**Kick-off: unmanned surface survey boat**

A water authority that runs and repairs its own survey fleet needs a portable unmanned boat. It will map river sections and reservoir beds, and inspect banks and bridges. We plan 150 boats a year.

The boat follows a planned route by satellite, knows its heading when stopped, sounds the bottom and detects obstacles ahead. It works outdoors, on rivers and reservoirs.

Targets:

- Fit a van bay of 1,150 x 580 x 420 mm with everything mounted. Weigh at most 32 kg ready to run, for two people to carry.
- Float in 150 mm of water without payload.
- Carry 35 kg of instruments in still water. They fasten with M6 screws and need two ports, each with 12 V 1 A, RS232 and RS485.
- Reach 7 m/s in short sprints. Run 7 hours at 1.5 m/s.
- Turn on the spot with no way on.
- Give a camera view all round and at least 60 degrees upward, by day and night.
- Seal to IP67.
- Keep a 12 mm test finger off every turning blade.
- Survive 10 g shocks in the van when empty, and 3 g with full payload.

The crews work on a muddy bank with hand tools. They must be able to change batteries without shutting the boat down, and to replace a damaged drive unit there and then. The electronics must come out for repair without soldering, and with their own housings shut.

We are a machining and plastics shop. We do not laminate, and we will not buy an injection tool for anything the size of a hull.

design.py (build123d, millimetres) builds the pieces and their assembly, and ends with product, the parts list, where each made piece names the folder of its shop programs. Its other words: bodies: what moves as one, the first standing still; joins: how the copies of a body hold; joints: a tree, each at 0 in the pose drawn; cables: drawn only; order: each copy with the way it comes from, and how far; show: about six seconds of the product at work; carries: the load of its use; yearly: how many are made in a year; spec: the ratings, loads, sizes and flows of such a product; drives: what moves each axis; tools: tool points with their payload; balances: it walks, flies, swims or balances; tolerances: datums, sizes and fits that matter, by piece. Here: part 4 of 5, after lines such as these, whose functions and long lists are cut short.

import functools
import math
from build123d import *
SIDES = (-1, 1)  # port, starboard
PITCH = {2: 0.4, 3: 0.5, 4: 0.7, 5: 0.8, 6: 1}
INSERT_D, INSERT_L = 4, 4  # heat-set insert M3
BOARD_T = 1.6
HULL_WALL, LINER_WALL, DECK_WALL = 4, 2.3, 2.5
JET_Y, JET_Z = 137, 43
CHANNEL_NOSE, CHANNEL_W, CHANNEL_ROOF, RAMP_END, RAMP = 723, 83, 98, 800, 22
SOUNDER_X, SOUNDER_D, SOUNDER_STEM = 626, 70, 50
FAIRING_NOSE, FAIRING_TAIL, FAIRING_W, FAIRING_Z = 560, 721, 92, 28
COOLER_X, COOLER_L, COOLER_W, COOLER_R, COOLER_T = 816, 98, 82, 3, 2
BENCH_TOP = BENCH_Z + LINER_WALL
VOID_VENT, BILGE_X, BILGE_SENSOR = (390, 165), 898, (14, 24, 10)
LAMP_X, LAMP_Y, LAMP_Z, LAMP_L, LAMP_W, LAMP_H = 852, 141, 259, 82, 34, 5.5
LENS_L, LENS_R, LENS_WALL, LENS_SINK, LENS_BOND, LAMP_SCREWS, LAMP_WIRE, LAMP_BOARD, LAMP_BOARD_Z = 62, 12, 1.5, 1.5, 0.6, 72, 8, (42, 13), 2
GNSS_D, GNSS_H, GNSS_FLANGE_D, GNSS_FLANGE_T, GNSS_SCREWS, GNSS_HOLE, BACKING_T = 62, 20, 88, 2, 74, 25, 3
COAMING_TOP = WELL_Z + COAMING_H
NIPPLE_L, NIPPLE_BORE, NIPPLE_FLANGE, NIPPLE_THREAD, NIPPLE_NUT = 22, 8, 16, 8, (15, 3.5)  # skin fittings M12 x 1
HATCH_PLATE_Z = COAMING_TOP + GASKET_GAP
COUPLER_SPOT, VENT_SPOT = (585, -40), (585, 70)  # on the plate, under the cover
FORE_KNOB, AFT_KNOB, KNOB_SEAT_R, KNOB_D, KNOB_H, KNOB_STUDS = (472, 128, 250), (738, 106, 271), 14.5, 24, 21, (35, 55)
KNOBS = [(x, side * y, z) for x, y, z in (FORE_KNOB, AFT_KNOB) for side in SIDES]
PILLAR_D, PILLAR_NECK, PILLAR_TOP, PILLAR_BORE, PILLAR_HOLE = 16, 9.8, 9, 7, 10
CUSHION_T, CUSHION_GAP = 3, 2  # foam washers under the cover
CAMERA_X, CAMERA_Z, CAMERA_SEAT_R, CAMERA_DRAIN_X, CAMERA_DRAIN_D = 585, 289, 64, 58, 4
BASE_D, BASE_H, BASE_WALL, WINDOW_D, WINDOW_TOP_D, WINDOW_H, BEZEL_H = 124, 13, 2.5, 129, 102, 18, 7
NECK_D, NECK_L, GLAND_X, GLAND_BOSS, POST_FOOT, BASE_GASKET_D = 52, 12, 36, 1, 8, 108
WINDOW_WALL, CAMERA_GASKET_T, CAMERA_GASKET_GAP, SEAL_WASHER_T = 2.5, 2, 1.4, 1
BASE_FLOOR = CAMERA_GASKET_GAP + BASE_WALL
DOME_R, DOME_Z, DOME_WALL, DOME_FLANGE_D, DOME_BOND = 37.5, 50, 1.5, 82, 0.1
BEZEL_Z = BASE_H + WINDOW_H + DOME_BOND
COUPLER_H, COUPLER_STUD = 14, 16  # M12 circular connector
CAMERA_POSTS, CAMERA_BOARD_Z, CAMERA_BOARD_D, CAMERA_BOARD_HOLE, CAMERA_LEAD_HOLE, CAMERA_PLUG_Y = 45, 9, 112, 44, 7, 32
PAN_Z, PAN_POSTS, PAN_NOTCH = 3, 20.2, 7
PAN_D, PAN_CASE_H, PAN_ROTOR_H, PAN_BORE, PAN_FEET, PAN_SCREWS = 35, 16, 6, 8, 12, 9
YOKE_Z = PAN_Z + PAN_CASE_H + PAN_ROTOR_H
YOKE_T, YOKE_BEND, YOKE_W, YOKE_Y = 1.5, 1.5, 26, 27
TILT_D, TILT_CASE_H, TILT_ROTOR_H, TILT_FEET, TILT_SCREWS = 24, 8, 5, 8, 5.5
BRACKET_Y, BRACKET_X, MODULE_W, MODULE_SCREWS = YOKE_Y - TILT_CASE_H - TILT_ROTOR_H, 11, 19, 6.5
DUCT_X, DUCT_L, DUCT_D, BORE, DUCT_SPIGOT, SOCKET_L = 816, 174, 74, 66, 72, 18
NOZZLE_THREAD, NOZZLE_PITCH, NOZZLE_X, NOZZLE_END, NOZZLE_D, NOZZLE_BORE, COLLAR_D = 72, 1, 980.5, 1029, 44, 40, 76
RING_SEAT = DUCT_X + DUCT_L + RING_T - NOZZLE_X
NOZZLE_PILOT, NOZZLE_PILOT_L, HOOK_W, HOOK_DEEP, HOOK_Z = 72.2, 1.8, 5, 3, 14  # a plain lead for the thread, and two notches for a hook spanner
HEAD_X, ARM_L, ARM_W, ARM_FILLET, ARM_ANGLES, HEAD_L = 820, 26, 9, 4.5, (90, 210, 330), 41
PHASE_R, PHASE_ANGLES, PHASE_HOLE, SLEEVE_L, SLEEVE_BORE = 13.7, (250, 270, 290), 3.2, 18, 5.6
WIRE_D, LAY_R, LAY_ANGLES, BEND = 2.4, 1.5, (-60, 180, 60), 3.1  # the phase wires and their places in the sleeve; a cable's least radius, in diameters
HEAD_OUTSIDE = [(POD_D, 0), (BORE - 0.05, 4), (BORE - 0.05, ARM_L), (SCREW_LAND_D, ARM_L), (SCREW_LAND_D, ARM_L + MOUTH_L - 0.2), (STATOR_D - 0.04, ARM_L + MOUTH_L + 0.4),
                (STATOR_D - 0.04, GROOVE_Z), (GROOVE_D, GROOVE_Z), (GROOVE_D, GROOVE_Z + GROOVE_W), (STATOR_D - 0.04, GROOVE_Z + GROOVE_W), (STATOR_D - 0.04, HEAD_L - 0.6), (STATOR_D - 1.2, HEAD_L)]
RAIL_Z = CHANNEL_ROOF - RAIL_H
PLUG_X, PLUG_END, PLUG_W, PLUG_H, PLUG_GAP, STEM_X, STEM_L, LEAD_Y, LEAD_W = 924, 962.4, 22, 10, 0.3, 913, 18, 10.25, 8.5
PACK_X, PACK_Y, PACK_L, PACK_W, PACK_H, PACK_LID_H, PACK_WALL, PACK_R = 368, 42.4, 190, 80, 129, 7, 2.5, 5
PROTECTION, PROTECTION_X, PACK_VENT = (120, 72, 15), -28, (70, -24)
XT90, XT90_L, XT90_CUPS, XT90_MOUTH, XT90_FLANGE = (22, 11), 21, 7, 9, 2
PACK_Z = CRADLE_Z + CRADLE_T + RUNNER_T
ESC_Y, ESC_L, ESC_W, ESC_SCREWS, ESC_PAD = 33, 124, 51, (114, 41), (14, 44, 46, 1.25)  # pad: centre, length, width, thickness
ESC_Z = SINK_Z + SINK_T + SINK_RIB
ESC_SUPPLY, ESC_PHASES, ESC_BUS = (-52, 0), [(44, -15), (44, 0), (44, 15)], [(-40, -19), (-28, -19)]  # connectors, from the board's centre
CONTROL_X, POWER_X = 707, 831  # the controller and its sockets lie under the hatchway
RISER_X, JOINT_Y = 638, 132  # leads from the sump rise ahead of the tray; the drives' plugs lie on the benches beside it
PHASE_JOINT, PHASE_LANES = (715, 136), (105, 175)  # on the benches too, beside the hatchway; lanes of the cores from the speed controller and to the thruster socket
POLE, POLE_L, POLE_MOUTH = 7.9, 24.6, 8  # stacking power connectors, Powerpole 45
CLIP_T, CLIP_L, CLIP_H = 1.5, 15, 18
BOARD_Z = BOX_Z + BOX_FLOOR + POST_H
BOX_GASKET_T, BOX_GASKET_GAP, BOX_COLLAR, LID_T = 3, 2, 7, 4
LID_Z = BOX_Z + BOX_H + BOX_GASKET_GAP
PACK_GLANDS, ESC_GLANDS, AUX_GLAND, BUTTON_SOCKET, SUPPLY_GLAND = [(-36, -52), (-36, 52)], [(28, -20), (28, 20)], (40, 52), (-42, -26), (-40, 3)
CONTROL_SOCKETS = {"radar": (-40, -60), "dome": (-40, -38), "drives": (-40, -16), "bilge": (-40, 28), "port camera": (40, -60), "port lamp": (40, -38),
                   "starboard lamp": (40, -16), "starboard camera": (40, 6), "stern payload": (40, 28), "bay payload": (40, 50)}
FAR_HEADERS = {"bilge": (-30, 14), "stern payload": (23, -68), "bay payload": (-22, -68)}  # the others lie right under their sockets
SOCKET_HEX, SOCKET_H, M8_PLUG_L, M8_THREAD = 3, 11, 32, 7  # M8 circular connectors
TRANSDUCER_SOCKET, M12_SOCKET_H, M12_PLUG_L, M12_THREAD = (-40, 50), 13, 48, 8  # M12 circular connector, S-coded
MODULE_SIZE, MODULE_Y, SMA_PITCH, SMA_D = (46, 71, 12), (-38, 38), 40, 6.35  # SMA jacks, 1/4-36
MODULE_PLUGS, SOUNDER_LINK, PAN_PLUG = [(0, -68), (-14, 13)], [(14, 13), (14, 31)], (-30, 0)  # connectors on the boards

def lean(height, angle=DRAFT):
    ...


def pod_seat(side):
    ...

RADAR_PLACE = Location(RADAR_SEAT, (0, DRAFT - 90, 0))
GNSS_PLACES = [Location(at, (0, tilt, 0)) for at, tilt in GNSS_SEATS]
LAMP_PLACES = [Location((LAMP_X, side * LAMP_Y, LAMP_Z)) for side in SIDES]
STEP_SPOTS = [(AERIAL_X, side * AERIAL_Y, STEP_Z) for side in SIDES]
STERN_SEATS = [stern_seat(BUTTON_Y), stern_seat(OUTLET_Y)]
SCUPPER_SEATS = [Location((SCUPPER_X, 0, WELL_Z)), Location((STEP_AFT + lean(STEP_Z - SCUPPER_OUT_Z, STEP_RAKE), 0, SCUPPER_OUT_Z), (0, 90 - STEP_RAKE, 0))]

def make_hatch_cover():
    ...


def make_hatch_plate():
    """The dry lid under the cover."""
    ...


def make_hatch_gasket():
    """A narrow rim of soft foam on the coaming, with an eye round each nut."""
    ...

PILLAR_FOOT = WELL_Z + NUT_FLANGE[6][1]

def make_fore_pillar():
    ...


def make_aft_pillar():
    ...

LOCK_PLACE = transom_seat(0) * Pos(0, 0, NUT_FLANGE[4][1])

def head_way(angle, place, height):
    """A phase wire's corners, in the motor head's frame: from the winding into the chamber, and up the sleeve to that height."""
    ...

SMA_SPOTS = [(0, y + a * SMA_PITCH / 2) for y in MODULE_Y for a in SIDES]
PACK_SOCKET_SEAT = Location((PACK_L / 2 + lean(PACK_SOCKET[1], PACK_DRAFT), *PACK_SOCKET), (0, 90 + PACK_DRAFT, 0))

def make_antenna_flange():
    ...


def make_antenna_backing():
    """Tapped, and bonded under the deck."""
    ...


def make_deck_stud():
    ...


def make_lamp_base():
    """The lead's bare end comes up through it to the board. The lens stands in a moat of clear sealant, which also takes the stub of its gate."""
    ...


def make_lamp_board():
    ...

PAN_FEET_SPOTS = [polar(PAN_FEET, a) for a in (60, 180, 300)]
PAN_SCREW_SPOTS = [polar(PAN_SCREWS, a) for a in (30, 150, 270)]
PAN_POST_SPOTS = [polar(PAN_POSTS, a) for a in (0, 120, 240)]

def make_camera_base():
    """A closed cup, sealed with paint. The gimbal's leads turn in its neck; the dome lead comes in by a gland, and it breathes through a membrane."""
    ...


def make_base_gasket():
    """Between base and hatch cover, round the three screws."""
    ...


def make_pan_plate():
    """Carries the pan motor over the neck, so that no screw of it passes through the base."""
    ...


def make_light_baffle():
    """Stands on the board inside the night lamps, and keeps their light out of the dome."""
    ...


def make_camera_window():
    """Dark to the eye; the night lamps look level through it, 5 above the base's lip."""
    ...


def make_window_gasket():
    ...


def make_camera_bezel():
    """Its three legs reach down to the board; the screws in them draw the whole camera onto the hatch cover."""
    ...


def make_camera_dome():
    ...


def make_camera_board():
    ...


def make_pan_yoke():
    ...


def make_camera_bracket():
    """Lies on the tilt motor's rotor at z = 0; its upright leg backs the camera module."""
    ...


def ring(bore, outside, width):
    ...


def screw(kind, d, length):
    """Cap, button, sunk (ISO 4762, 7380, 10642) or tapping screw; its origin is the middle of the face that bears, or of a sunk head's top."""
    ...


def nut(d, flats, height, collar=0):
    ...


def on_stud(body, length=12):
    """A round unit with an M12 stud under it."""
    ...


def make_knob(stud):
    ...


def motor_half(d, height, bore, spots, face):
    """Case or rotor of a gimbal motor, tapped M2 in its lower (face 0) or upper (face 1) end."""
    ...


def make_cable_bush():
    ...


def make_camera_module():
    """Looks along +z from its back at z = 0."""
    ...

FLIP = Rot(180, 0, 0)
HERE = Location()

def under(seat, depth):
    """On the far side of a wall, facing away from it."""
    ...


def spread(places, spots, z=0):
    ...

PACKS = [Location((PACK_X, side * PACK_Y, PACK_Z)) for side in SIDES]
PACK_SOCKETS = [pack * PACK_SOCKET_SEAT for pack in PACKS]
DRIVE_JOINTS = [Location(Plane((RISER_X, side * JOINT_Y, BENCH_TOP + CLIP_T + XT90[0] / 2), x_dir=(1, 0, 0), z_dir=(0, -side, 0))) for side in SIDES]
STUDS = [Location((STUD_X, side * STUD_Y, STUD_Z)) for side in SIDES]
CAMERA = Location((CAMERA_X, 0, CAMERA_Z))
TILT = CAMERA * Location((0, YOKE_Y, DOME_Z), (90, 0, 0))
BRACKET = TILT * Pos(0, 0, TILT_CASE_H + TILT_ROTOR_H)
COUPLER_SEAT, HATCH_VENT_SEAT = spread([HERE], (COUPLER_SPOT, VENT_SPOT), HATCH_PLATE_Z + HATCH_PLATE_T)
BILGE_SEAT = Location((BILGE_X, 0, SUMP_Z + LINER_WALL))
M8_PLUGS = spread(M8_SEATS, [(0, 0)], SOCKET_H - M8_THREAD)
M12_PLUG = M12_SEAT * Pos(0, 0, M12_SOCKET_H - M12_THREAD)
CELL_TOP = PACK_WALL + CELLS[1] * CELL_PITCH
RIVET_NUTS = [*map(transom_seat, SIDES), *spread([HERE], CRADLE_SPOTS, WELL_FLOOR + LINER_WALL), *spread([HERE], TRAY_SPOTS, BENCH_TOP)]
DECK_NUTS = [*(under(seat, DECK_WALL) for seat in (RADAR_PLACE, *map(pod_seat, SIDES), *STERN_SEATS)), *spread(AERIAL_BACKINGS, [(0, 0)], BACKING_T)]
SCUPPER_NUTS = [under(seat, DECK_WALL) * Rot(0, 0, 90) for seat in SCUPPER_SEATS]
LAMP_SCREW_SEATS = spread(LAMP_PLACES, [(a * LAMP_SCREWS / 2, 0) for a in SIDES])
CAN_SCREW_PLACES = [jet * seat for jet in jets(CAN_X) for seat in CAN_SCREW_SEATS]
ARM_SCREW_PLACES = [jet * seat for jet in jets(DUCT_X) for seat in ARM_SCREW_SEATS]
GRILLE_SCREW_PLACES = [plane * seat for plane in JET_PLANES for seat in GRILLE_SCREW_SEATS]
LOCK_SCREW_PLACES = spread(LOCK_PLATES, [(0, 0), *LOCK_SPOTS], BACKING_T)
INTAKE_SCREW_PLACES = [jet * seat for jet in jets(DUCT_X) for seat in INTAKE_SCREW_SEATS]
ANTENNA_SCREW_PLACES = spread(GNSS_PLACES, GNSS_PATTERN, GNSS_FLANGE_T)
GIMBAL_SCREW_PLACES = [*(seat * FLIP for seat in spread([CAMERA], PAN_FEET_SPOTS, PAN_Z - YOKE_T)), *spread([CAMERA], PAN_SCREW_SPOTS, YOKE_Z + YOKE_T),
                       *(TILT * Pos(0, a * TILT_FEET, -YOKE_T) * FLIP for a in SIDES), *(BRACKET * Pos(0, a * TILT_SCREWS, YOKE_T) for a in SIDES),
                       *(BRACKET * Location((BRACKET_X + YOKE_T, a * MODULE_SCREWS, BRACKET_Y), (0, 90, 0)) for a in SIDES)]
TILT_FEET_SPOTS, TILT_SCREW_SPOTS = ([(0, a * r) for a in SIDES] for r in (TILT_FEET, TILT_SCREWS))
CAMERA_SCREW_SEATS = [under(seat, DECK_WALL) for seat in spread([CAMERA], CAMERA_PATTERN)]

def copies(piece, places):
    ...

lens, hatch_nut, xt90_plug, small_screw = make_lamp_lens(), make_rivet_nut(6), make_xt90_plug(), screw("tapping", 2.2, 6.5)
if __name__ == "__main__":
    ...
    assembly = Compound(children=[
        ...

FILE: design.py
        *copies(make_antenna_flange(), GNSS_PLACES),  # Antenna flange
        *copies(make_antenna_backing(), [under(seat, DECK_WALL) for seat in GNSS_PLACES]),  # Antenna backing
        *copies(screw("button", 3, 8), ANTENNA_SCREW_PLACES),  # Antenna screw
        *copies(make_deck_stud(), STUDS),  # Deck stud
        *copies(make_lamp_base(), LAMP_PLACES),  # Lamp base
        *copies(make_lamp_board(), [seat * Pos(0, 0, LAMP_BOARD_Z) for seat in LAMP_PLACES]),  # Lamp board
        LAMP_PLACES[0] * Pos(0, 0, LAMP_H - LENS_SINK) * lens,  # Red lens-1
        LAMP_PLACES[1] * Pos(0, 0, LAMP_H - LENS_SINK) * lens,  # Green lens-1
        *copies(ring(3, INSERT_D, -INSERT_L), [seat * FLIP for seat in LAMP_SCREW_SEATS]),  # Lamp insert
        *copies(screw("button", 3, 6), [under(seat, DECK_WALL) for seat in LAMP_SCREW_SEATS]),  # Lamp screw
        HERE * make_hatch_cover(),  # Hatch cover-1
        Location((0, 0, HATCH_PLATE_Z)) * make_hatch_plate(),  # Hatch plate-1
        Location((0, 0, COAMING_TOP)) * make_hatch_gasket(),  # Hatch gasket-1
        COUPLER_SEAT * on_stud([(18, 0), (18, 4), (12, 4), (12, COUPLER_H), (0, COUPLER_H)], COUPLER_STUD),  # Hatch connector-1
        *copies(make_fore_pillar(), [Location((x, y, PILLAR_FOOT)) for x, y, z in KNOBS[:2]]),  # Fore pillar
        *copies(make_aft_pillar(), [Location((x, y, PILLAR_FOOT)) for x, y, z in KNOBS[2:]]),  # Aft pillar
        *copies(ring(PILLAR_TOP, PILLAR_D, CUSHION_T), [Location((x, y, z - DECK_WALL - CUSHION_GAP)) for x, y, z in KNOBS]),  # Cover cushion
        *copies(make_knob(KNOB_STUDS[0]), map(Location, KNOBS[:2])),  # Fore knob
        *copies(make_knob(KNOB_STUDS[1]), map(Location, KNOBS[2:])),  # Aft knob
        CAMERA * make_camera_base(),  # Camera base-1
        CAMERA * make_base_gasket(),  # Base gasket-1
        CAMERA * Pos(GLAND_X, 0, BASE_FLOOR) * nut(12, 15, 3),  # Gland nut-1
        CAMERA * Pos(0, 0, CAMERA_BOARD_Z) * make_camera_board(),  # Camera board-1
        CAMERA * Pos(0, 0, CAMERA_BOARD_Z + BOARD_T) * make_light_baffle(),  # Light baffle-1
        CAMERA * Pos(0, 0, BASE_H - CAMERA_GASKET_GAP) * make_window_gasket(),  # Window gasket-1
        CAMERA * Pos(0, 0, BASE_H) * make_camera_window(),  # Camera window-1
        CAMERA * Pos(0, 0, BEZEL_Z) * make_camera_bezel(),  # Camera bezel-1
        CAMERA * Pos(0, 0, BEZEL_Z - DOME_WALL - DOME_BOND) * make_camera_dome(),  # Camera dome-1
        *copies(ring(3, 8, SEAL_WASHER_T), CAMERA_SCREW_SEATS),  # Sealing washer
        *copies(screw("tapping", 2.9, 22), spread(CAMERA_SCREW_SEATS, [(0, 0)], SEAL_WASHER_T)),  # Camera screw
        CAMERA * Pos(0, 0, PAN_Z - YOKE_T) * make_pan_plate(),  # Pan plate-1
        *copies(small_screw, spread([CAMERA], PAN_POST_SPOTS, PAN_Z)),  # Pan plate screw
        CAMERA * Pos(0, 0, PAN_Z) * motor_half(PAN_D, PAN_CASE_H, PAN_BORE, PAN_FEET_SPOTS, 0),  # Pan motor case-1
        CAMERA * Pos(0, 0, PAN_Z + PAN_CASE_H) * motor_half(PAN_D - 2, PAN_ROTOR_H, PAN_BORE, PAN_SCREW_SPOTS, 1),  # Pan motor rotor-1
        CAMERA * Pos(0, 0, YOKE_Z) * make_pan_yoke(),  # Pan yoke-1
        *copies(make_cable_bush(), [CAMERA * Pos(0, 0, YOKE_Z + YOKE_T), CAMERA * Pos(0, 0, PAN_Z - YOKE_T) * FLIP]),  # Cable bush
        TILT * motor_half(TILT_D, TILT_CASE_H, 4, TILT_FEET_SPOTS, 0),  # Tilt motor case-1
        TILT * Pos(0, 0, TILT_CASE_H) * motor_half(TILT_D - 1, TILT_ROTOR_H, 4, TILT_SCREW_SPOTS, 1),  # Tilt motor rotor-1
        BRACKET * make_camera_bracket(),  # Camera bracket-1
        BRACKET * Pos(BRACKET_X, 0, BRACKET_Y) * Rot(0, -90, 0) * Rot(0, 0, 90) * make_camera_module(),  # Camera module-1
        *copies(screw("cap", 2, 6), GIMBAL_SCREW_PLACES),  # Gimbal screw, thread lock
    ])


# ================================================================ product
UP, DOWN, AFT, FORE, PORT, STARBOARD = (0, 0, 1), (0, 0, -1), (1, 0, 0), (-1, 0, 0), (0, -1, 0), (0, 1, 0)
YELLOW, BLACK_ANODISED, ALUMINIUM = "#f2bb0e paint", "#1c1c1e anodised aluminium", "aluminium 6061-T6"
BOTH = (1, 2)  # copy numbers of port and starboard
IMPELLERS, LENSES = {1: "Port impeller-1", 2: "Starboard impeller-1"}, {1: "Red lens-1", 2: "Green lens-1"}
STRIPS = [f"Cradle backing-{k}" for k in BOTH] + [f"Payload backing-{n}" for n in range(1, 5)]
BEARERS = [f"{place} bearer-{k}" for place in ("Floor", "Fore", "Aft") for k in BOTH]  # one under each strip


def made(folder, material, finish, **more):
    return {"folder": folder, "material": material, "finish": finish, **more}


def unit(name, grams, finish="black plastic", **more):
    return {"bought": name, "grams": grams, "finish": finish, **more}


def stainless(name):
    return {"bought": name, "material": "stainless steel 316", "finish": "stainless steel"}


def thread(male, d, pitch, start, end):
    """Along z if start and end are heights."""
    start, end = ([0, 0, p] if isinstance(p, (int, float)) else list(p) for p in (start, end))
    return {"male": male, "d": d, "pitch": pitch, "from": start, "to": end}


def taps(spots, start, end, d=2):
    return [thread(False, d, PITCH[d], (x, y, start), (x, y, end)) for x, y in spots]


def named(name, *numbers):
    return [f"{name}-{n}" for n in numbers]


def put(names, way, travel=60):
    return {"put": names if isinstance(names, list) else [names], "from": [round(v, 5) for v in way], "travel": travel}


def facing(place):
    return tuple(place.z_axis.direction)


def each(name, places, numbers, travel=25, first=1):
    """One step for each copy, coming in along its own axis."""
    return [put(f"{name}-{n}", facing(places[n - first]), travel) for n in numbers]


def group(name, first, *steps):
    return {"group": name, "steps": [{"put": [first]}, *steps]}


def thruster_steps(k):
    bearing = lambda n: [f"Bearing inner ring-{n}", f"Bearing outer ring-{n}"]
    return [
        group(f"rotor {k}", f"Motor shaft-{k}", put(f"Thruster rotor-{k}", AFT, 130), put(bearing(k), FORE, 15), put(bearing(k + 2), AFT, 70)),
        group(f"can {k}", f"Motor can-{k}", put(f"Preload wave washer-{k}", FORE, 100), put(f"Thruster stator-{k}", FORE, 90),
              put(f"Shaft seal-{k}", AFT, 20), put(f"Shaft seal-{k + 2}", AFT, 20)),
        group(f"pod {k}", f"Motor head-{k}", put(f"Can O-ring-{k}", AFT, 15), put(f"@rotor {k}", AFT, 20), put(f"@can {k}", AFT, 150),
              *each("Can screw, thread lock", CAN_SCREW_PLACES, range(3 * k - 2, 3 * k + 1), 15), put(named("Wire bung", *range(3 * k - 2, 3 * k + 1)), FORE, 25),
              put(f"Lead sleeve-{k}", UP, 25), {"put": [f"Motor potting-{k}"], "in_place": "poured"}, put(f"Nose cone-{k}", FORE, 10),
              put(f"Drive pin-{k}", STARBOARD, 25), put(IMPELLERS[k], AFT, 45), put(f"Washer-{k}", AFT, 20), put(f"Lock nut-{k}", AFT, 20)),
        group(f"thruster {k}", f"Duct-{k}", put(f"@pod {k}", FORE, 180), *each("Arm screw, thread lock", ARM_SCREW_PLACES, (2 * k - 1, 2 * k), 20), put(f"Intake-{k}", FORE, 50),
              *each("Intake screw, thread lock", INTAKE_SCREW_PLACES, (2 * k - 1, 2 * k), 15), put(f"Thruster shoe-{k}", UP, 20), put([f"Head screw, thread lock-{k}", f"Shoe screw, thread lock-{k}"], UP, 40),
              put(f"Thruster plug-{k}", UP, 30), put(f"Lock plate-{k}", facing(LOCK_PLACE), 10), *each("Lock plate screw, thread lock", LOCK_SCREW_PLACES, (3 * k - 1, 3 * k), 15),
              put(f"Plug screw, thread lock-{k}", AFT, 15), put(f"Vane ring-{k}", AFT, 25), put(f"Nozzle-{k}", AFT, 45),
              put(f"Grille-{k}", facing(GRILLE_SCREW_PLACES[0]), 15), put(named("Grille screw", *range(4 * k - 3, 4 * k + 1)), facing(GRILLE_SCREW_PLACES[0]), 15)),
        put(f"@thruster {k}", AFT, 320), *each("Lock plate screw, thread lock", LOCK_SCREW_PLACES, [3 * k - 2])]


def pack_steps(k):
    return [
        group(f"pack lid {k}", f"Pack lid-{k}", put(f"Cell pad-{3 * k}", DOWN, 15), put(f"Vent patch-{k}", UP, 10)),
        group(f"pack {k}", f"Pack case-{k}", *({"put": [f"Cell pad-{3 * k - n}"], "path": [[way, 0, 0], [0, 0, 130]]} for n, way in ((2, 10), (1, -10))),
              put(f"Battery cells-{k}", UP, 130), put([f"Pack protection-{k}", f"Cell cover-{k}"], UP, 20), put(f"Pack socket-{k}", facing(PACK_SOCKET_SEAT), 35),
              put(f"@pack lid {k}", UP, 20), {"put": [f"Pack handle-{k}"], "in_place": "tied"}),
        {"put": [f"@pack {k}"], "path": [[60, 0, 0], [0, 0, 5], [100, 0, 0], [0, 0, 230]]}]


ORDER = [
    {"put": ["Hull-1"]},
    *each("Rivet nut", RIVET_NUTS, BOTH),
    put("Transducer-1", DOWN), put("Transducer nut-1", UP, 160), put(named("Flange dowel", 1, 2, 3, 4), UP, 15),
    group("inner skin", "Inner skin-1", put(STRIPS, DOWN, 70),
          put([*named("Rivet nut", *range(3, 11)), *named("Payload nut", *range(1, 9)), "Pressure vent-2", "Bilge sensor-1", *named("Plug clip", *BOTH), *named("Phase clip", *BOTH)], UP, 130),
          put([*BEARERS, "Bulkhead nut-14"], DOWN, 70)),
    put("@inner skin", UP, 150),
    put(named("Rail backing", *BOTH), UP, 80), put(named("Thruster rail", *BOTH), DOWN, 80), put(named("Rail screw", 1, 2, 3, 4), UP, 90),
    put(named("Thruster socket", *BOTH), DOWN, 100), put(named("Bulkhead nut", *BOTH), UP, 80), put(named("Phase socket", *BOTH), UP, 80),
    group("drives", "Heat sink-1", put(named("Thermal pad", *BOTH), UP, 10), put(named("Speed controller board", *BOTH), UP, 10), put(named("Board screw, thread lock", *range(1, 9)), UP, 30),
          put(named("Potting frame", *BOTH), UP, 35), {"put": named("Potting", *BOTH), "in_place": "poured"}),
    group("cooler", "Cooling plate-1", put("Cooler gasket-1", UP, 20)),
    put("@cooler", DOWN, 40), put("@drives", UP, 140), put(named("Cooler screw, thread lock", 1, 2, 3), UP, 140),
    *[{"put": [f"Phase plug-{k}"], "path": [[0, -side * 12, 0], [0, 0, 80]]} for k, side in zip(BOTH, SIDES)],
    group("cradle", "Battery cradle-1", put(named("Battery runner", *range(1, 6)), AFT, 200), put(named("Battery pad", *BOTH), AFT, 200)),
    put("@cradle", UP, 120), put(named("Cradle screw, thread lock", 1, 2, 3, 4), UP, 120),
    put(named("Tray stud, thread lock", *BOTH), UP, 80),
    *[step for k in BOTH for step in (
        group(f"antenna {k}", f"Antenna flange-{k}", put(f"Satellite antenna-{k}", facing(GNSS_PLACES[k - 1]), 20), put(f"Bulkhead nut-{k + 2}", facing(GNSS_PLACES[k - 1] * FLIP), 20)),
        group(f"lamp {k}", f"Lamp base-{k}", put(named("Lamp insert", 2 * k - 1, 2 * k), DOWN, 10), put(f"Lamp board-{k}", UP, 10), put(LENSES[k], UP, 15)))],
    group("deck", "Deck-1", put(named("Hatch nut", 1, 2, 3, 4), UP, 80), put("Coaming-1", UP, 90), *each("Scupper nipple", SCUPPER_SEATS, BOTH), *each("Scupper nut", SCUPPER_NUTS, BOTH),
          put(["Power button-1", "Payload outlet-1"], facing(STERN_SEATS[0]), 25),
          put("Radar-1", facing(RADAR_PLACE), 50), *each("Side camera", [pod_seat(side) for side in SIDES], BOTH, 50),
          put([*named("Radio aerial", *BOTH), *named("Deck stud", *BOTH), "@lamp 1", "@lamp 2"], UP, 90),
          put(named("Aerial backing", *BOTH), DOWN, 30), *each("Bulkhead nut", DECK_NUTS, range(5, 12), 30, first=5),
          put([*named("Washer", 3, 4), *named("Lamp screw", 1, 2, 3, 4)], DOWN, 30), put(named("Lock nut", 3, 4), DOWN, 30),
          *[step for k, seat in zip(BOTH, GNSS_PLACES) for step in (
              put(f"Antenna backing-{k}", facing(seat * FLIP), 30), put(f"@antenna {k}", facing(seat), 30), put(named("Antenna screw", *range(4 * k - 3, 4 * k + 1)), facing(seat), 40))],
          {"put": ["Scupper hose-1"], "in_place": "threaded"}, {"put": named("Hose clip", *BOTH), "along": "Scupper hose-1"}),
    put("@deck", UP, 60),
    put("Bow bumper-1", FORE, 400), put("Side bumper-1", PORT, 20), put("Side bumper-2", STARBOARD, 20), put("Stern bumper-1", AFT, 20),
    put("Bumper corner-1", (1, -1, 0), 25), put("Bumper corner-2", (1, 1, 0), 25),
    group("power lid", "Power box lid-1", put([*named("Power gland", 1, 2, 3, 4), "Signal gland-1", "Button socket-1"], UP, 20)),
    group("controller lid", "Controller lid-1", put(["Radio link-1", "Satellite receiver-1"], DOWN, 20), put(named("Jack nut", 1, 2, 3, 4), UP, 20),
          put(["Signal gland-2", "Transducer socket-1", *named("Signal socket", *range(1, 11))], UP, 40), put("Socket cap-1", UP, 15)),
    group("electronics", "Electronics tray-1", put(named("Electronics box", *BOTH), UP, 20), put(named("Box screw, thread lock", *range(1, 9)), DOWN, 20),
          put(["Power board-1", "Control board-1", "Sounder board-1"], UP, 45), put(named("Board screw, thread lock", *range(9, 23)), UP, 50), put(named("Box gasket", *BOTH), UP, 10),
          put(["@power lid", "@controller lid"], UP, 25), put(named("Lid screw", *range(1, 9)), UP, 45)),
    {"put": ["@electronics"], "path": [[-196, 0, 0], [0, 0, 220]]}, put(named("Tray screw, thread lock", *BOTH), UP, 200),
    {"put": ["Button plug-1"], "path": [[0, 0, 10], [-62, 0, 0], [0, 0, 90]]}, {"put": named("Signal plug", *range(1, 10)), "path": [[0, 0, 10], [-20, 0, 0], [0, 0, 90]]},
    put("Transducer plug-1", UP, 90),
    *[step for k, side in zip(BOTH, SIDES) for step in ({"put": [f"Drive socket-{k}"], "path": [[0, 0, 25], [0, -side * 90, 0], [0, 0, 130]]},
                                                        {"put": [f"Drive plug-{k}"], "path": [[0, -side * 12, 0], [0, 0, 25], [0, -side * 60, 0], [0, 0, 130]]})],
    *thruster_steps(1), *thruster_steps(2),
    *pack_steps(1), *pack_steps(2), {"put": ["Pack strap-1"], "in_place": "tied"},
    {"put": named("Pack plug", *BOTH), "path": [[round(25 * v, 3) for v in facing(PACK_SOCKET_SEAT)], [0, 0, 150]]},
    group("tilt head", "Camera bracket-1", put(["Tilt motor case-1", "Tilt motor rotor-1"], STARBOARD, 20), *each("Gimbal screw, thread lock", GIMBAL_SCREW_PLACES, (9, 10), 30),
          put("Camera module-1", FORE, 30), *each("Gimbal screw, thread lock", GIMBAL_SCREW_PLACES, (11, 12), 12)),
    group("dome", "Camera bezel-1", put("Camera dome-1", DOWN, 90), put("Camera window-1", DOWN, 45)),
    group("pan", "Pan plate-1", put(["Pan motor case-1", "Pan motor rotor-1"], UP, 20), put([*named("Gimbal screw, thread lock", 1, 2, 3), "Cable bush-2"], DOWN, 12)),
    group("camera", "Camera base-1", put(["Signal gland-3", "Vent patch-3"], DOWN, 15), put("Gland nut-1", UP, 15), put("Base gasket-1", DOWN, 30),
          put("@pan", UP, 20), put(named("Pan plate screw", 1, 2, 3), UP, 30), put("Camera board-1", UP, 25), put("Light baffle-1", UP, 25),
          put("Pan yoke-1", UP, 20), put("Cable bush-1", UP, 10), put(named("Gimbal screw, thread lock", 4, 5, 6), UP, 45), put("@tilt head", UP, 35), put(named("Gimbal screw, thread lock", 7, 8), STARBOARD, 12),
          put("Window gasket-1", UP, 60), put("@dome", UP, 70)),
    group("hatch plate", "Hatch plate-1", put(["Hatch connector-1", "Pressure vent-1"], UP, 25), put(named("Bulkhead nut", 12, 13), DOWN, 20),
          put([*named("Fore pillar", *BOTH), *named("Aft pillar", *BOTH)], UP, 20), put(named("Cover cushion", 1, 2, 3, 4), UP, 10), put("Hatch gasket-1", DOWN, 15)),
    group("hatch cover", "Hatch cover-1", put("@camera", UP, 45), put(named("Sealing washer", 1, 2, 3), DOWN, 70), put(named("Camera screw", 1, 2, 3), DOWN, 70)),
    put("@hatch plate", UP, 70), put("@hatch cover", UP, 70), put([*named("Fore knob", *BOTH), *named("Aft knob", *BOTH)], UP, 70),
]

DECK_FITTINGS = ["Radar-1", "Power button-1", "Payload outlet-1", "Coaming-1",
                 *(f"{name}-{k}" for name in ("Antenna flange", "Side camera", "Radio aerial", "Lamp base", "Deck stud", "Scupper nipple") for k in BOTH)]
HULL_FITTINGS = ["Transducer-1", "Cooler gasket-1", *named("Thruster rail", *BOTH), *named("Thruster socket", *BOTH)]
JOINS = [
    ["Inner skin-1", "Hull-1", "glue"], ["Deck-1", "Inner skin-1", "glue"], ["Cooler gasket-1", "Cooling plate-1", "glue"], ["Cable bush-1", "Pan yoke-1", "press"], ["Cable bush-2", "Pan plate-1", "press"],
    *[[fitting, "Deck-1", "glue"] for fitting in DECK_FITTINGS], *[[fitting, "Hull-1", "glue"] for fitting in HULL_FITTINGS],
    *[[bumper, "Deck-1", "glue"] for bumper in ("Bow bumper-1", "Stern bumper-1", *named("Side bumper", *BOTH), *named("Bumper corner", *BOTH))],
    *[[f"Rivet nut-{n}", "Hull-1" if n <= 2 else "Inner skin-1", "crimp"] for n in range(1, 11)],
    *[[f"Hatch nut-{n}", "Deck-1", "crimp"] for n in range(1, 5)],
    *[[f"Payload nut-{n}", "Inner skin-1", "crimp"] for n in range(1, 9)],
    *[[f"Rivet nut-{n}", f"Cradle backing-{k}", "crimp"] for n, k in zip(range(3, 7), BOTH * 2)],
    *[[f"Payload nut-{n}", f"Payload backing-{k}", "crimp"] for n, k in enumerate((1, 1, 3, 3, 2, 2, 4, 4), 1)],
    *[[*pair, "glue"] for strip, bearer in zip(STRIPS, BEARERS) for pair in ((strip, "Inner skin-1"), (bearer, strip), (bearer, "Hull-1"))],
    *[[fitting, "Inner skin-1", "glue"] for fitting in ("Pressure vent-2", "Bilge sensor-1", *named("Plug clip", *BOTH), *named("Phase clip", *BOTH))],
    *[[fitting, "Battery cradle-1", "glue"] for fitting in (*named("Battery runner", *range(1, 6)), *named("Battery pad", *BOTH))], ["Pack strap-1", "Battery cradle-1", "tie"],
    *[[f"Lamp insert-{n}", f"Lamp base-{(n + 1) // 2}", "press"] for n in range(1, 5)],
    *[[post, other, "glue"] for n, post in enumerate((*named("Fore pillar", *BOTH), *named("Aft pillar", *BOTH)), 1) for other in ("Hatch plate-1", f"Cover cushion-{n}")],
    ["Hatch connector-1", "Hatch plate-1", "glue"], ["Hatch gasket-1", "Hatch plate-1", "glue"], ["Pressure vent-1", "Hatch plate-1", "glue"],
    ["Base gasket-1", "Camera base-1", "glue"], ["Vent patch-3", "Camera base-1", "glue"], ["Light baffle-1", "Camera board-1", "glue"],
    ["Camera dome-1", "Camera bezel-1", "glue"], ["Window gasket-1", "Camera base-1", "glue"], ["Camera bezel-1", "Camera window-1", "glue"],
    *[join for k in BOTH for join in (
        [f"Thruster stator-{k}", f"Motor can-{k}", "glue"], [f"Thruster rotor-{k}", f"Motor shaft-{k}", "glue"], [f"Nose cone-{k}", f"Motor head-{k}", "glue"],
        [f"Bearing outer ring-{k}", f"Motor head-{k}", "press"], [f"Bearing inner ring-{k}", f"Motor shaft-{k}", "press"], [f"Bearing inner ring-{k + 2}", f"Motor shaft-{k}", "press"],
        [f"Shaft seal-{k}", f"Motor can-{k}", "press"], [f"Shaft seal-{k + 2}", f"Motor can-{k}", "press"], [f"Drive pin-{k}", f"Motor shaft-{k}", "press"],
        [f"Thruster plug-{k}", f"Thruster socket-{k}", "press"], [f"Pack lid-{k}", f"Pack case-{k}", "glue"], [f"Vent patch-{k}", f"Pack lid-{k}", "glue"],
        [f"Cell pad-{3 * k - 2}", f"Pack case-{k}", "glue"], [f"Cell pad-{3 * k - 1}", f"Pack case-{k}", "glue"], [f"Cell pad-{3 * k}", f"Pack lid-{k}", "glue"],
        [f"Potting frame-{k}", "Heat sink-1", "glue"], [f"Potting-{k}", f"Potting frame-{k}", "glue"], [f"Motor potting-{k}", f"Motor head-{k}", "glue"],
        ["Scupper hose-1", f"Scupper nipple-{k}", "press"], [f"Hose clip-{k}", "Scupper hose-1", "clamp"],
        [f"Phase plug-{k}", f"Phase socket-{k}", "press"], [f"Phase socket-{k}", f"Phase clip-{k}", "clamp"], *([f"Wire bung-{3 * k - n}", f"Motor head-{k}", "press"] for n in range(3)),
        [f"Drive plug-{k}", f"Drive socket-{k}", "press"], [f"Drive socket-{k}", f"Plug clip-{k}", "clamp"], [f"Pack handle-{k}", f"Pack case-{k}", "glue"],
        [f"Battery cells-{k}", f"Pack case-{k}", "glue"], [f"Pack protection-{k}", f"Battery cells-{k}", "glue"], [f"Cell cover-{k}", f"Battery cells-{k}", "glue"], [f"Pack socket-{k}", f"Pack case-{k}", "glue"],
        [f"Pack plug-{k}", f"Pack socket-{k}", "press"], [f"Thermal pad-{k}", "Heat sink-1", "glue"],
        [f"Lead sleeve-{k}", f"Motor head-{k}", "glue"], [f"Satellite antenna-{k}", f"Antenna flange-{k}", "glue"],
        [f"Antenna backing-{k}", "Deck-1", "glue"], [f"Aerial backing-{k}", "Deck-1", "glue"], [f"Lamp board-{k}", f"Lamp base-{k}", "glue"], [LENSES[k], f"Lamp base-{k}", "glue"])],
]

BOARD_TOP, ESC_TOP, JACK_TOP = BOARD_Z + BOARD_T, ESC_Z + BOARD_T, LID_Z + 12
PHASE_WAYS = [(54, -10.4), (70, 13), (54, 10.4)]  # turn out of the sleeve, lane in the shoe
LOOM_Y, LOOM_Z, POWER_LOOM_Y, POWER_LOOM_Z = 116, 216, 125, 213
PLUG_TOP, SOCKET_FOOT = M8_PLUGS[0].position.Z + M8_PLUG_L, LID_Z + LID_T - 8
COUPLER_Z = COUPLER_SEAT.position.Z + COUPLER_H - 4


def cable(d, *route, finish="black rubber", bodies=("hull",)):
    """Straight runs and true bends through the corners of route; bodies carry the corners in turn, the last one all the rest."""
    points = [Vector(p) for p in route]
    ways = [(b - a).normalized() for a, b in zip(points, points[1:])]
    marks = [(0, points[0], ways[0])]
    for k, (corner, a, b) in enumerate(zip(points[1:], ways, ways[1:]), 1):
        half = math.radians(a.get_angle(b)) / 2
        back = BEND * d * math.tan(half)
        marks += [(k, corner - a * back, a), (k, corner + (b - a).normalized() * BEND * d * (1 / math.cos(half) - 1), (a + b).normalized()), (k, corner + b * back, b)]
    marks.append((len(ways), points[-1], ways[-1]))
    marks = [m for m, after in zip(marks, marks[1:]) if (after[1] - m[1]).length > 0.3 * d] + marks[-1:]
    return {"d": d, "finish": finish, "through": [[bodies[min(k, len(bodies) - 1)], [round(v, 3) for v in at], [round(v, 4) for v in way]] for k, at, way in marks]}


def drop(box_x, spot, height, foot=BOARD_TOP):
    """From that height straight down, through a gland, to the connector under it."""
    return [(box_x + spot[0], spot[1], z) for z in (height, foot)]


def to_controller(name, height):
    """From that height down into a plug on the controller's lid."""
    return drop(CONTROL_X, CONTROL_SOCKETS[name], height, PLUG_TOP)


def pigtail(name):
    """From a socket in the controller's lid to its header, drawn without slack."""
    spot = CONTROL_SOCKETS[name]
    route = [*drop(CONTROL_X, spot, 138, SOCKET_FOOT)[::-1], *drop(CONTROL_X, FAR_HEADERS[name], 138)] if name in FAR_HEADERS else drop(CONTROL_X, spot, SOCKET_FOOT)
    return cable(2.5, *route, finish="grey rubber")


def tail(seat, stud, run):
    """Out of the end of a unit's stud."""
    return [(seat * Pos(0, 0, -depth)).position for depth in (stud, stud + run)]


def phase_wire(side, angle, place, turn, lane):
    """From the winding up through the motor head's chamber and upper arm, then along a groove of the shoe to the plug."""
    route = [(HEAD_X + z, x, JET_Z + y) for x, y, z in head_way(angle, place, RAIL_Z - 1.7 - JET_Z)]
    x, y, level = route[-1]
    route += [(x + lean(abs(lane - y), 90 - turn), lane, level), (PLUG_X + 4, lane, level), (PLUG_X + 11, lane - math.copysign(2.5, lane), RAIL_Z + 0.2)]
    return cable(WIRE_D, *[(px, side * JET_Y + py, pz) for px, py, pz in route])


def phase_cores(side, pole, x, y):
    """One from a terminal of the speed controller up behind the tray and along its side to the phase plug, and one from the phase socket to the thruster socket's stem."""
    (joint_x, joint_y), (inner, outer), z = PHASE_JOINT, (side * lane for lane in PHASE_LANES), BENCH_TOP + CLIP_T + (1.5 + pole) * POLE
    lane, top = side * (ESC_Y - y), 136 + 4 * pole
    return [cable(3.6, *drop(COOLER_X, (x, lane), 88, ESC_TOP)[::-1], (903, lane, 88), (903, lane, z + 6), (903, inner, z + 6), (joint_x, inner, z), (joint_x, side * (joint_y + POLE_MOUTH - POLE_L), z)),
            cable(3.6, (joint_x, side * (joint_y + POLE_L), z), (joint_x, outer, z), (STEM_X - 60, outer, top), *drop(STEM_X, (4 * pole, side * JET_Y), top, CHANNEL_ROOF + STEM_L))]

def side_cables(k, side, name):
    pack, socket, joint = PACKS[k].position, PACK_SOCKETS[k], DRIVE_JOINTS[k]
    cups, cell_z, board_end = (socket * Pos(0, 0, XT90_FLANGE - XT90_L - XT90_CUPS)).position, PACK_Z + CELL_TOP, PACK_X + PROTECTION_X + PROTECTION[0] / 2
    pack_lead, drive_lead, controller_lead = tail(socket * FLIP, XT90_FLANGE + XT90_L, 32), tail(joint, XT90_L + XT90_CUPS, 36), tail(joint * FLIP, XT90_L, 25)
    aerial_way = [(CONTROL_X, -100, 180)] if side < 0 else [(CONTROL_X + 20, 100, 180), (CONTROL_X + 20, SMA_SPOTS[k][1], 180)]
    return [
        cable(2, (board_end + 24, pack.Y, cell_z), (board_end + 24, pack.Y, cell_z + 7), (board_end, pack.Y, cell_z + 7), finish="copper"),  # flat strap
        cable(3.6, (board_end, cups.Y, cups.Z), cups, finish="red rubber"),
        cable(9, *pack_lead, (560, side * POWER_LOOM_Y, 200), (POWER_X + PACK_GLANDS[k][0], side * POWER_LOOM_Y, POWER_LOOM_Z), *drop(POWER_X, PACK_GLANDS[k], POWER_LOOM_Z), finish="red rubber"),
        cable(9, *drop(POWER_X, ESC_GLANDS[k], POWER_LOOM_Z)[::-1], (835, side * 150, POWER_LOOM_Z), *drive_lead[::-1], finish="red rubber"),
        cable(9, *controller_lead, (RISER_X, side * 60, 100), (RISER_X, side * 15, 100), *drop(COOLER_X, (ESC_SUPPLY[0], side * ESC_Y), 100, ESC_TOP), finish="red rubber"),
        *(core for pole, (x, y) in enumerate(ESC_PHASES, -1) for core in phase_cores(side, pole, x, y)),
        *(phase_wire(side, angle, place, *way) for angle, place, way in zip(PHASE_ANGLES, LAY_ANGLES, PHASE_WAYS)),
        cable(4, *tail(pod_seat(side), 24, 40), (720, side * 80, LOOM_Z), *to_controller(f"{name} camera", LOOM_Z)),
        cable(3, *drop(LAMP_X, (0, side * LAMP_Y), 220, LAMP_Z + LAMP_BOARD_Z)[::-1], (770, side * 70, 220), *to_controller(f"{name} lamp", 220)),
        cable(3, *tail(Location(STEP_SPOTS[k]), 12, 14), (880, side * 110, 172), (760, side * 110, 180), *aerial_way, *drop(CONTROL_X, SMA_SPOTS[k], 180, JACK_TOP)),
        cable(1, *drop(CONTROL_X, MODULE_PLUGS[k], LID_Z - MODULE_SIZE[2]), finish="grey rubber")]  # ribbon


def in_camera(*route):
    return [(CAMERA_X + x, y, CAMERA_Z + z) for x, y, z in route]


def gimbal_cable(offset, *route):
    """From the camera board down into the base's neck and up again through the hollow pan motor, where it twists; route is from the camera's seat."""
    start = [(CAMERA_PLUG_Y, CAMERA_BOARD_Z + BOARD_T), (CAMERA_PLUG_Y, 22), (20, 22), (20, -6), (0, -6), (0, YOKE_Z + 5.5)]
    return cable(1.6, *in_camera(*((offset, y, z) for y, z in start), *route), bodies=["hull"] * 5 + ["yoke"] * 3 + ["camera head"])


# Supply rails
#   Pack rail 33.6 V (29 V loaded), 96 A peak: two 8S5P packs, each by its protection board, XT90 plug and 2 x 4 mm2 silicone lead to two 30 A fuses, a shunt and an ideal diode on the power board.
#   Drive rail 33.6 V, 2 x 48 A peak: the power board's main switch, which the power button and the controller's watchdog open; then, for each drive, two 25 A fuses,
#     a 2 x 4 mm2 silicone lead and an XT90 joint on the bench to its speed controller.
#   12 V, 5 A: step-down on the power board, fed from each pack ahead of its main fuses; by the supply lead to the control board, where each outgoing lead has a self-resetting fuse.
#   5 V, 1 A and 3.3 V, 0.3 A: on the control board, for satellite receiver, lamps, processor and inertial unit.
# Loads
#   Port and starboard motor (sensorless, no brake, 0.034 N m/A): own potted speed controller, three 4 mm2 silicone cores to the phase plug on the bench, the wet-mate socket's
#     own three cores from the phase socket, the wet-mate plug, and its three 14 AWG tails in etched ETFE (AS22759/16, 150 C), which lie in the water and are potted in the motor head. Commands by the CAN lead.
#     Heat sink and controllers come out as one unit, with their supply, phase and CAN plugs undone. 26 A at rated torque, 36 A at 7 m/s, 48 A at the peak:
#     the speed controller sums the winding's heat from its current, and allows top speed for 2 min and the peak for 10 s.
#   Pan and tilt motor with their encoders, camera module: camera board, by the pan lead and the two gimbal leads; the board by the dome lead and the hatch connector to the control board.
#   Radar, side cameras, lamps, bilge sensor: own leads to the control board. Transducer: its lead to the sounder board, which a ribbon ties to the control board.
#     Its pulse of 150 V rms has the boat's only S-coded M12 connector, and the power button's 33.6 V the only 3-pole M8: no other plug fits either.
#     The ten 8-pole M8 sockets share one plan of pins, so that a plug in the wrong one harms nothing: 1 is 12 V, 2 ground, 3 and 4 CAN or RS485, 5 and 6 video or RS232,
#     7 a lamp's 5 V, 8 a lamp's return or the bilge probe.
#   Antennas: coax to the jacks of radio link and satellite receiver, which ribbons tie to the control board. Power button: its lead to the power board. There is no fan.
# Payload: two ports of 12 V 1 A, RS232 and RS485, one on the controller's lid and one on the stern
# Every lead that is fast in the boat ends in a plug outside the boxes, within reach of the hatchway; with these undone, the tray slides out with its boxes shut.
CABLES = [
    *side_cables(0, -1, "port"), *side_cables(1, 1, "starboard"), *map(pigtail, CONTROL_SOCKETS),
    cable(6, *drop(POWER_X, AUX_GLAND, 201)[::-1], (820, 39, 201), (700, 39, 201), *drop(CONTROL_X, SUPPLY_GLAND, 201)),
    cable(4, *tail(STERN_SEATS[0], 12, 22), (870, -105, 230), (820, -105, 230), (820, BUTTON_SOCKET[1], 209), *drop(POWER_X, BUTTON_SOCKET, 209, PLUG_TOP)),  # its loop lets the tray come forward
    cable(2.5, *drop(POWER_X, BUTTON_SOCKET, SOCKET_FOOT), finish="grey rubber"),
    cable(5, *tail(STERN_SEATS[1], COUPLER_STUD, 20), (835, 34, 228), (800, 28, 212), *to_controller("stern payload", 212)),
    cable(4, *drop(COOLER_X, (ESC_BUS[0][0], ESC_BUS[0][1] - ESC_Y), 88, ESC_TOP)[::-1], (RISER_X, -8, 88), (RISER_X, -8, 209), *to_controller("drives", 209), finish="grey rubber"),
    cable(4, *drop(COOLER_X, (ESC_BUS[1][0], ESC_BUS[1][1] - ESC_Y), 88, ESC_TOP)[::-1], *drop(COOLER_X, (ESC_BUS[0][0], ESC_BUS[0][1] + ESC_Y), 88, ESC_TOP), finish="grey rubber"),
    cable(3, *drop(BILGE_X, (0, 0), 80, BILGE_SEAT.position.Z + BILGE_SENSOR[2])[::-1], (740, 0, 80), (RISER_X, 8, 80), (RISER_X, 8, 206), *to_controller("bilge", 206)),
    cable(4, *drop(SOUNDER_X, (0, 0), 228, FAIRING_Z + 46)[::-1], (SOUNDER_X, TRANSDUCER_SOCKET[1], 228), *drop(CONTROL_X, TRANSDUCER_SOCKET, 228, M12_PLUG.position.Z + M12_PLUG_L)),
    cable(2.5, *drop(CONTROL_X, TRANSDUCER_SOCKET, SOCKET_FOOT), finish="grey rubber"),
    cable(1, *drop(CONTROL_X, SOUNDER_LINK[0], 136)[::-1], *drop(CONTROL_X, SOUNDER_LINK[1], 136), finish="grey rubber"),  # ribbon
    cable(5, *tail(RADAR_PLACE, 12, 28), (340, -75, 228), (400, -LOOM_Y, LOOM_Z), (640, -LOOM_Y, LOOM_Z), *to_controller("radar", LOOM_Z)),
    cable(3, *tail(GNSS_PLACES[0], 12 - GNSS_FLANGE_T, 13), (200, 30, 180), (260, 100, 200), (400, LOOM_Y, LOOM_Z), (680, LOOM_Y, LOOM_Z), *drop(CONTROL_X, SMA_SPOTS[3], 195, JACK_TOP)),
    cable(3, *tail(GNSS_PLACES[1], 12 - GNSS_FLANGE_T, 45), (800, 17, 195), *drop(CONTROL_X, SMA_SPOTS[2], 190, JACK_TOP)),
    cable(5, *drop(CAMERA_X, (GLAND_X, 0), COUPLER_Z - 1, CAMERA_Z + 7)[::-1], (680, 0, COUPLER_Z - 1), (680, -85, COUPLER_Z), (COUPLER_SPOT[0], -85, COUPLER_Z),
          (COUPLER_SPOT[0], COUPLER_SPOT[1] - 6, COUPLER_Z)),  # its loop lets the cover lift until the angled plug can be undone
    cable(3, *in_camera((GLAND_X, 0, 7), (GLAND_X, 0, 21), (25, -25, 21), (0, -CAMERA_PLUG_Y, 21), (0, -CAMERA_PLUG_Y, CAMERA_BOARD_Z + BOARD_T)), finish="grey rubber"),  # the dome lead's cores
    cable(5, *drop(0, COUPLER_SPOT, 130, COUPLER_SEAT.position.Z - COUPLER_STUD)[::-1], (618, COUPLER_SPOT[1], 130), (618, COUPLER_SPOT[1], 212), *to_controller("dome", 212)),  # its loop lets the hatch plate lift
    gimbal_cable(-1, (-1, -18, YOKE_Z + 5.5), (0, -18, DOME_Z), (0, -MODULE_W / 2, DOME_Z)),
    gimbal_cable(1, (1, YOKE_Y - 4, YOKE_Z + 5.5), (1, YOKE_Y - 4, DOME_Z - TILT_D / 2)),
    cable(1.6, *in_camera((*PAN_PLUG, CAMERA_BOARD_Z + BOARD_T), (*PAN_PLUG, 17), (-PAN_D / 2, 0, 17))),
]

STUD_M12, M8_NUT = [thread(True, 12, 1, 0, -12)], [thread(False, 8, 1, 0, M8_THREAD)]
M8_SOCKET = [thread(True, 12, 1.5, 0, -8), thread(True, 8, 1, SOCKET_H - M8_THREAD, SOCKET_H)]
M6_NUT = unit("closed knurled rivet nut M6, stainless", 7, "stainless steel", material="stainless steel 316", threads=[thread(False, 6, 1, 1.5, -18)])
XT90_PLUG = unit("XT90 plug, 90 A", 14, "yellow plastic")
THRUSTER_MOTOR = "frameless brushless inrunner motor 36 x 52, sensorless, 33.6 V, 450 W rated at 5300 rpm, 1200 W peak at 7500 rpm"
PAN_MOTOR = "hollow-shaft gimbal servo motor 35 x 22 with magnetic encoder and driver, 12 V, 0.03 N m"
TILT_MOTOR = "gimbal servo motor 24 x 13 with magnetic encoder and driver, 12 V, 0.012 N m"
SPIGOT_R = HEAD_OUTSIDE[6][0] / 2
RESIN = "soft two-part polyurethane potting resin, 0.6 W/mK"
BEARING = "sealed stainless ball bearing 608-2RS, 8 x 22 x 7"
RPM, PEAK_TORQUE, SHAFT_LOAD, PEAK_THRUST, PAYLOAD = 5300, 1.53, 1.65, 135, 35

product = {
    "name": "Unmanned survey boat",
    "yearly": 150,
    "balances": True,  # it floats
    "pieces": {
        "Hull": made("hull", "ASA", YELLOW),
        "Inner skin": made("inner_skin", "ASA", "#d8d6cf plastic"),
        "Cradle backing": made("cradle_backing", "aluminium 5052-H32", "aluminium"),
        "Payload backing": made("payload_backing", "aluminium 5052-H32", "aluminium"),
        "Floor bearer": made("floor_bearer", "ASA", "#d8d6cf plastic"),
        "Fore bearer": made("fore_bearer", "ASA", "#d8d6cf plastic"),
        "Aft bearer": made("aft_bearer", "ASA", "#d8d6cf plastic"),
        "Deck": made("deck", "ASA", YELLOW),
        "Hatch cover": made("hatch_cover", "ASA", YELLOW),
        "Coaming": made("coaming", "ASA", "#d8d6cf plastic"),
        "Hatch plate": made("hatch_plate", "aluminium 5052-H32", "aluminium"),
        "Hatch gasket": made("hatch_gasket", "foam", "black rubber"),
        "Fore pillar": made("fore_pillar", ALUMINIUM, "aluminium"),
        "Aft pillar": made("aft_pillar", ALUMINIUM, "aluminium"),
        "Bow bumper": made("bow_bumper", "rubber EPDM", "black rubber"),
        "Side bumper": made("side_bumper", "rubber EPDM", "black rubber"),
        "Stern bumper": made("stern_bumper", "rubber EPDM", "black rubber"),
        "Bumper corner": made("bumper_corner", "rubber EPDM", "black rubber"),
        "Cooling plate": made("cooling_plate", ALUMINIUM, "aluminium"),
        "Cooler gasket": made("cooler_gasket", "rubber EPDM", "black rubber"),
        "Heat sink": made("heat_sink", ALUMINIUM, "aluminium"),
        "Potting frame": made("potting_frame", "PA12", "black plastic"),
        "Thruster rail": made("thruster_rail", ALUMINIUM, BLACK_ANODISED),
        "Rail backing": made("rail_backing", "aluminium 5052-H32", "aluminium"),
        "Intake": made("intake", "PBT-GF30", "black plastic"),
        "Thruster shoe": made("thruster_shoe", "aluminium 6063-T6", BLACK_ANODISED),
        "Lock plate": made("lock_plate", "aluminium 5052-H32", BLACK_ANODISED),
        "Grille": made("grille", "stainless steel 316", "stainless steel"),
        "Duct": made("duct", ALUMINIUM, BLACK_ANODISED, threads=[thread(True, NOZZLE_THREAD, NOZZLE_PITCH, 166, DUCT_L)]),
        "Nozzle": made("nozzle", ALUMINIUM, "dark grey anodised aluminium", threads=[thread(False, NOZZLE_THREAD, NOZZLE_PITCH, NOZZLE_PILOT_L, RING_SEAT - 4)]),
        "Vane ring": made("vane_ring", "PA12", "black plastic"),
        "Nose cone": made("nose_cone", ALUMINIUM, BLACK_ANODISED),
        "Motor head": made("motor_head", ALUMINIUM, BLACK_ANODISED),
        "Motor can": made("motor_can", ALUMINIUM, "aluminium"),
        "Motor shaft": made("motor_shaft", "stainless steel 420", "stainless steel"),
        "Port impeller": made("port_impeller", ALUMINIUM, "aluminium"),
        "Starboard impeller": made("starboard_impeller", ALUMINIUM, "aluminium"),
        "Speed controller board": made("speed_controller", "FR4", "green"),
        "Power board": made("power_board", "FR4", "green"),
        "Control board": made("control_board", "FR4", "green"),
        "Sounder board": made("sounder_board", "FR4", "green"),
        "Lamp board": made("lamp_board", "FR4", "white"),
        "Camera board": made("camera_board", "FR4", "black"),
        "Electronics tray": made("tray", "aluminium 5052-H32", "aluminium"),
        "Electronics box": made("electronics_box", ALUMINIUM, BLACK_ANODISED),
        "Box gasket": made("box_gasket", "foam", "black rubber"),
        "Power box lid": made("power_lid", "aluminium 5052-H32", "aluminium"),
        "Controller lid": made("controller_lid", "aluminium 5052-H32", "aluminium"),
        "Battery cradle": made("battery_cradle", "aluminium 5052-H32", "aluminium"),
        "Battery pad": made("battery_pad", "foam", "black rubber"),
        "Battery runner": made("battery_runner", "ASA", "#d8d6cf plastic"),
        "Cell pad": made("cell_pad", "foam", "black rubber"),
        "Pack case": made("pack_case", "PC-ABS V0", "dark grey plastic"),
        "Pack lid": made("pack_lid", "PC-ABS V0", "dark grey plastic"),
        "Antenna flange": made("antenna_flange", "aluminium 5052-H32", "dark grey anodised aluminium"),
        "Antenna backing": made("antenna_backing", "aluminium 5052-H32", "aluminium"),
        "Aerial backing": made("aerial_backing", "aluminium 5052-H32", "aluminium"),
        "Deck stud": made("deck_stud", "stainless steel 316", "stainless steel"),
        "Lamp base": made("lamp_base", "PA12", "black plastic"),
        "Red lens": made("lamp_lens", "PC", "#d81e3c plastic"),
        "Green lens": made("lamp_lens", "PC", "#22c040 plastic"),
        "Camera base": made("camera_base", "PA12", "white paint"),
        "Base gasket": made("base_gasket", "foam", "black rubber"),
        "Light baffle": made("light_baffle", "PA12", "black plastic"),
        "Pan plate": made("pan_plate", "aluminium 5052-H32", BLACK_ANODISED),
        "Camera window": made("camera_window", "PC", "black plastic"),
        "Window gasket": made("window_gasket", "foam", "black rubber"),
        "Camera bezel": made("camera_bezel", "PA12", "white paint"),
        "Camera dome": made("camera_dome", "PC", "#101014 plastic"),
        "Pan yoke": made("pan_yoke", "aluminium 5052-H32", BLACK_ANODISED),
        "Camera bracket": made("camera_bracket", "aluminium 5052-H32", BLACK_ANODISED),

        "Thruster stator": unit(THRUSTER_MOTOR, 265, "copper"),
        "Thruster rotor": unit(THRUSTER_MOTOR, 110, "steel"),
        "Bearing inner ring": unit(BEARING, 4, "stainless steel", material="stainless steel 420"),
        "Bearing outer ring": unit(BEARING, 8, "stainless steel", material="stainless steel 420"),
        "Preload wave washer": unit("wave spring washer for 608 bearings, 21.7 x 16, free height 1.6, fitted 1.0", 0.4, "stainless steel", material="stainless spring steel 301"),
        "Shaft seal": unit("radial lip seal 8 x 16 x 5 NBR, stainless garter, packed with marine grease", 1.5, "black rubber", material="rubber NBR"),
        "Can O-ring": {"bought": "ORING 32x2", "material": "rubber NBR"},
        "Lead sleeve": unit("PVC sleeving 6.4 x 5.6, cut to length", 0.3, material="PVC"),
        "Wire bung": unit("silicone sleeving 3.4 x 2.4, cut to length", 0.03, "black rubber", material="silicone"),
        "Motor potting": unit(RESIN, 11, "dark grey rubber", material="TPU"),
        "Cable bush": unit("silicone cable bush for an 8 mm hole", 0.1, "black rubber", material="silicone"),
        "Vent patch": unit("self-adhesive breather membrane 12 on a polyester backing, IP67", 0.1, "white plastic", material="PET"),
        "Sealing washer": unit("sealing washer 3 x 8 x 1, EPDM bonded to stainless", 0.3, "stainless steel", material="stainless steel 316"),
        "Scupper nipple": unit("skin fitting M12 x 1 with barbed tail for 10 mm hose, stainless", 9, "stainless steel", material="stainless steel 316", threads=[thread(True, 12, 1, 0, -NIPPLE_THREAD)]),
        "Scupper nut": unit("thin back nut M12 x 1 for a skin fitting, stainless", 2.3, "stainless steel", material="stainless steel 316", threads=[thread(False, 12, 1, 0, NIPPLE_NUT[1])]),
        "Hose clip": unit("stepless ear hose clip 11.5 to 14, band 7 x 0.6, stainless", 2, "stainless steel", material="stainless steel 316"),
        "Scupper hose": unit("EPDM hose 13 x 10, cut to length", 14, "black rubber", material="rubber EPDM"),
        "Potting": unit(RESIN, 190, "dark grey rubber", material="TPU"),
        "Plug clip": unit("self-adhesive nylon clip for 11 mm", 1.2, material="PA6"),
        "Phase clip": unit("self-adhesive nylon clip for 8 mm", 1.1, material="PA6"),
        "Bilge sensor": unit("potted bilge water sensor with two stainless probes, 3.3 V 1 mA, IP68", 8),
        "Flange dowel": stainless("ISO2338 3x8"),
        "Cover cushion": unit("self-adhesive EPDM foam washer 16 x 9 x 3", 0.1, "black rubber", material="foam"),
        "Drive pin": stainless("ISO2338 3x16"),
        "Thruster socket": unit("wet-mate bulkhead socket, 3 poles 3.5 mm 60 A, funnelled, keyed, M12 stem with O-ring, 4 mm2 wire tails", 22, threads=[thread(True, 12, 1, 0, STEM_L)]),
        "Thruster plug": unit("wet-mate plug, 3 booted pins 3.5 mm 60 A, moulded onto its tails of 14 AWG in etched ETFE", 18, threads=[thread(False, 3, 0.5, (PLUG_END - PLUG_X, 0, 0), (PLUG_END - PLUG_X - 7, 0, 0))]),
        "Transducer": unit("echo sounder transducer 200 kHz, through-hull M50, with gasket", 420, "#d9d9dc plastic", threads=[thread(True, SOUNDER_STEM, 2, 0, 28)]),
        "Transducer nut": unit("through-hull nut M50 x 2", 18, material="PA6-GF30", threads=[thread(False, SOUNDER_STEM, 2, 0, 12)]),
        "Battery cells": unit("lithium-ion battery, 40 cells 21700 welded 8S5P in holders, 33.6 V 25 Ah", 3150, "blue plastic"),
        "Pack protection": unit("8S protection board (BMS) 100 A with balancing and thermistor", 160, "green plastic"),
        "Cell cover": unit("self-adhesive polycarbonate insulating film 0.5, cut to size", 1.2, material="PC"),
        "Pack socket": unit("XT90 anti-spark panel socket, 90 A", 10, "yellow plastic"),
        "Pack plug": XT90_PLUG,
        "Drive socket": unit("XT90 socket, 90 A", 10, "yellow plastic"),
        "Drive plug": XT90_PLUG,
        "Phase socket": unit("stacking power connector, socket half, 3 poles 55 A, keyed, snap-in crimp contacts", 12),
        "Phase plug": unit("stacking power connector, plug half, 3 poles 55 A, keyed, snap-in crimp contacts", 12),
        "Pack handle": unit("polyester webbing 20 mm, sewn into a loop", 12, "black fabric", material="fabric"),
        "Pack strap": unit("hook-and-loop cinch strap 25 mm, webbing", 18, "black fabric", material="fabric"),
        "Thermal pad": unit("self-adhesive thermal pad 44 x 46 x 1.25, 6 W/mK", 8, "grey rubber", material="silicone"),
        "Radio link": unit("4G and 2.4 GHz data and video link module, 64 GB, nano SIM, 12 V 8 W", 95, "aluminium", threads=[thread(True, SMA_D, 0.706, (0, a * SMA_PITCH / 2, 0), (0, a * SMA_PITCH / 2, 12)) for a in SIDES]),
        "Satellite receiver": unit("two-antenna RTK GNSS receiver module, 5 V 2 W", 75, "aluminium", threads=[thread(True, SMA_D, 0.706, (0, a * SMA_PITCH / 2, 0), (0, a * SMA_PITCH / 2, 12)) for a in SIDES]),
        "Jack nut": unit("SMA panel nut 1/4-36", 0.4, "stainless steel", threads=[thread(False, SMA_D, 0.706, 0, 2)]),
        "Radar": unit("millimetre-wave obstacle radar, 112 degrees, CAN, 12 V 3 W, IP67", 130, threads=STUD_M12),
        "Side camera": unit("flush-mount camera M12, 12 V 1 W, IP68", 25, threads=[thread(True, 12, 1, 0, -24)]),
        "Radio aerial": unit("4G and 2.4 GHz stud-mount antenna, IP67", 70, threads=STUD_M12),
        "Satellite antenna": unit("multi-band GNSS antenna, stud mount, IP67", 140, "white plastic", threads=STUD_M12),
        "Power button": unit("latching push button switch M12, 36 V 2 A, IP67", 12, "stainless steel", threads=STUD_M12),
        "Pressure vent": unit("membrane breather vent M12, IP67", 4, threads=STUD_M12),
        "Pan motor case": unit(PAN_MOTOR, 38, threads=taps(PAN_FEET_SPOTS, 0, 4.8)),
        "Pan motor rotor": unit(PAN_MOTOR, 16, "aluminium", threads=taps(PAN_SCREW_SPOTS, PAN_ROTOR_H, PAN_ROTOR_H - 4.8)),
        "Tilt motor case": unit(TILT_MOTOR, 12, threads=taps(TILT_FEET_SPOTS, 0, 4.8)),
        "Tilt motor rotor": unit(TILT_MOTOR, 7, "aluminium", threads=taps(TILT_SCREW_SPOTS, TILT_ROTOR_H, TILT_ROTOR_H - 4.8)),
        "Camera module": unit("night-vision camera module 19 x 19 with lens, 12 V 1.5 W", 14, threads=taps([(a * MODULE_SCREWS, 0) for a in SIDES], 0, 5.5)),
        "Fore knob": unit("fluted knob 24 with stainless stud M6 x 35", 16, threads=[thread(True, 6, 1, 0, -KNOB_STUDS[0])]),
        "Aft knob": unit("fluted knob 24 with stainless stud M6 x 55", 20, threads=[thread(True, 6, 1, 0, -KNOB_STUDS[1])]),
        "Rivet nut": unit("closed knurled rivet nut M4, stainless", 2.3, "stainless steel", material="stainless steel 316", threads=[thread(False, 4, 0.7, 1, -13)]),
        "Hatch nut": M6_NUT,
        "Payload nut": M6_NUT,
        "Plug screw, thread lock": unit("shoulder screw 4 x 3.5, M3", 1.5, "stainless steel", material="stainless steel 316", threads=[thread(True, 3, 0.5, 0, -6)]),
        "Tray stud, thread lock": unit("shoulder screw 5 x 5.5, M4", 3, "stainless steel", material="stainless steel 316", threads=[thread(True, 4, 0.7, 0, -8)]),
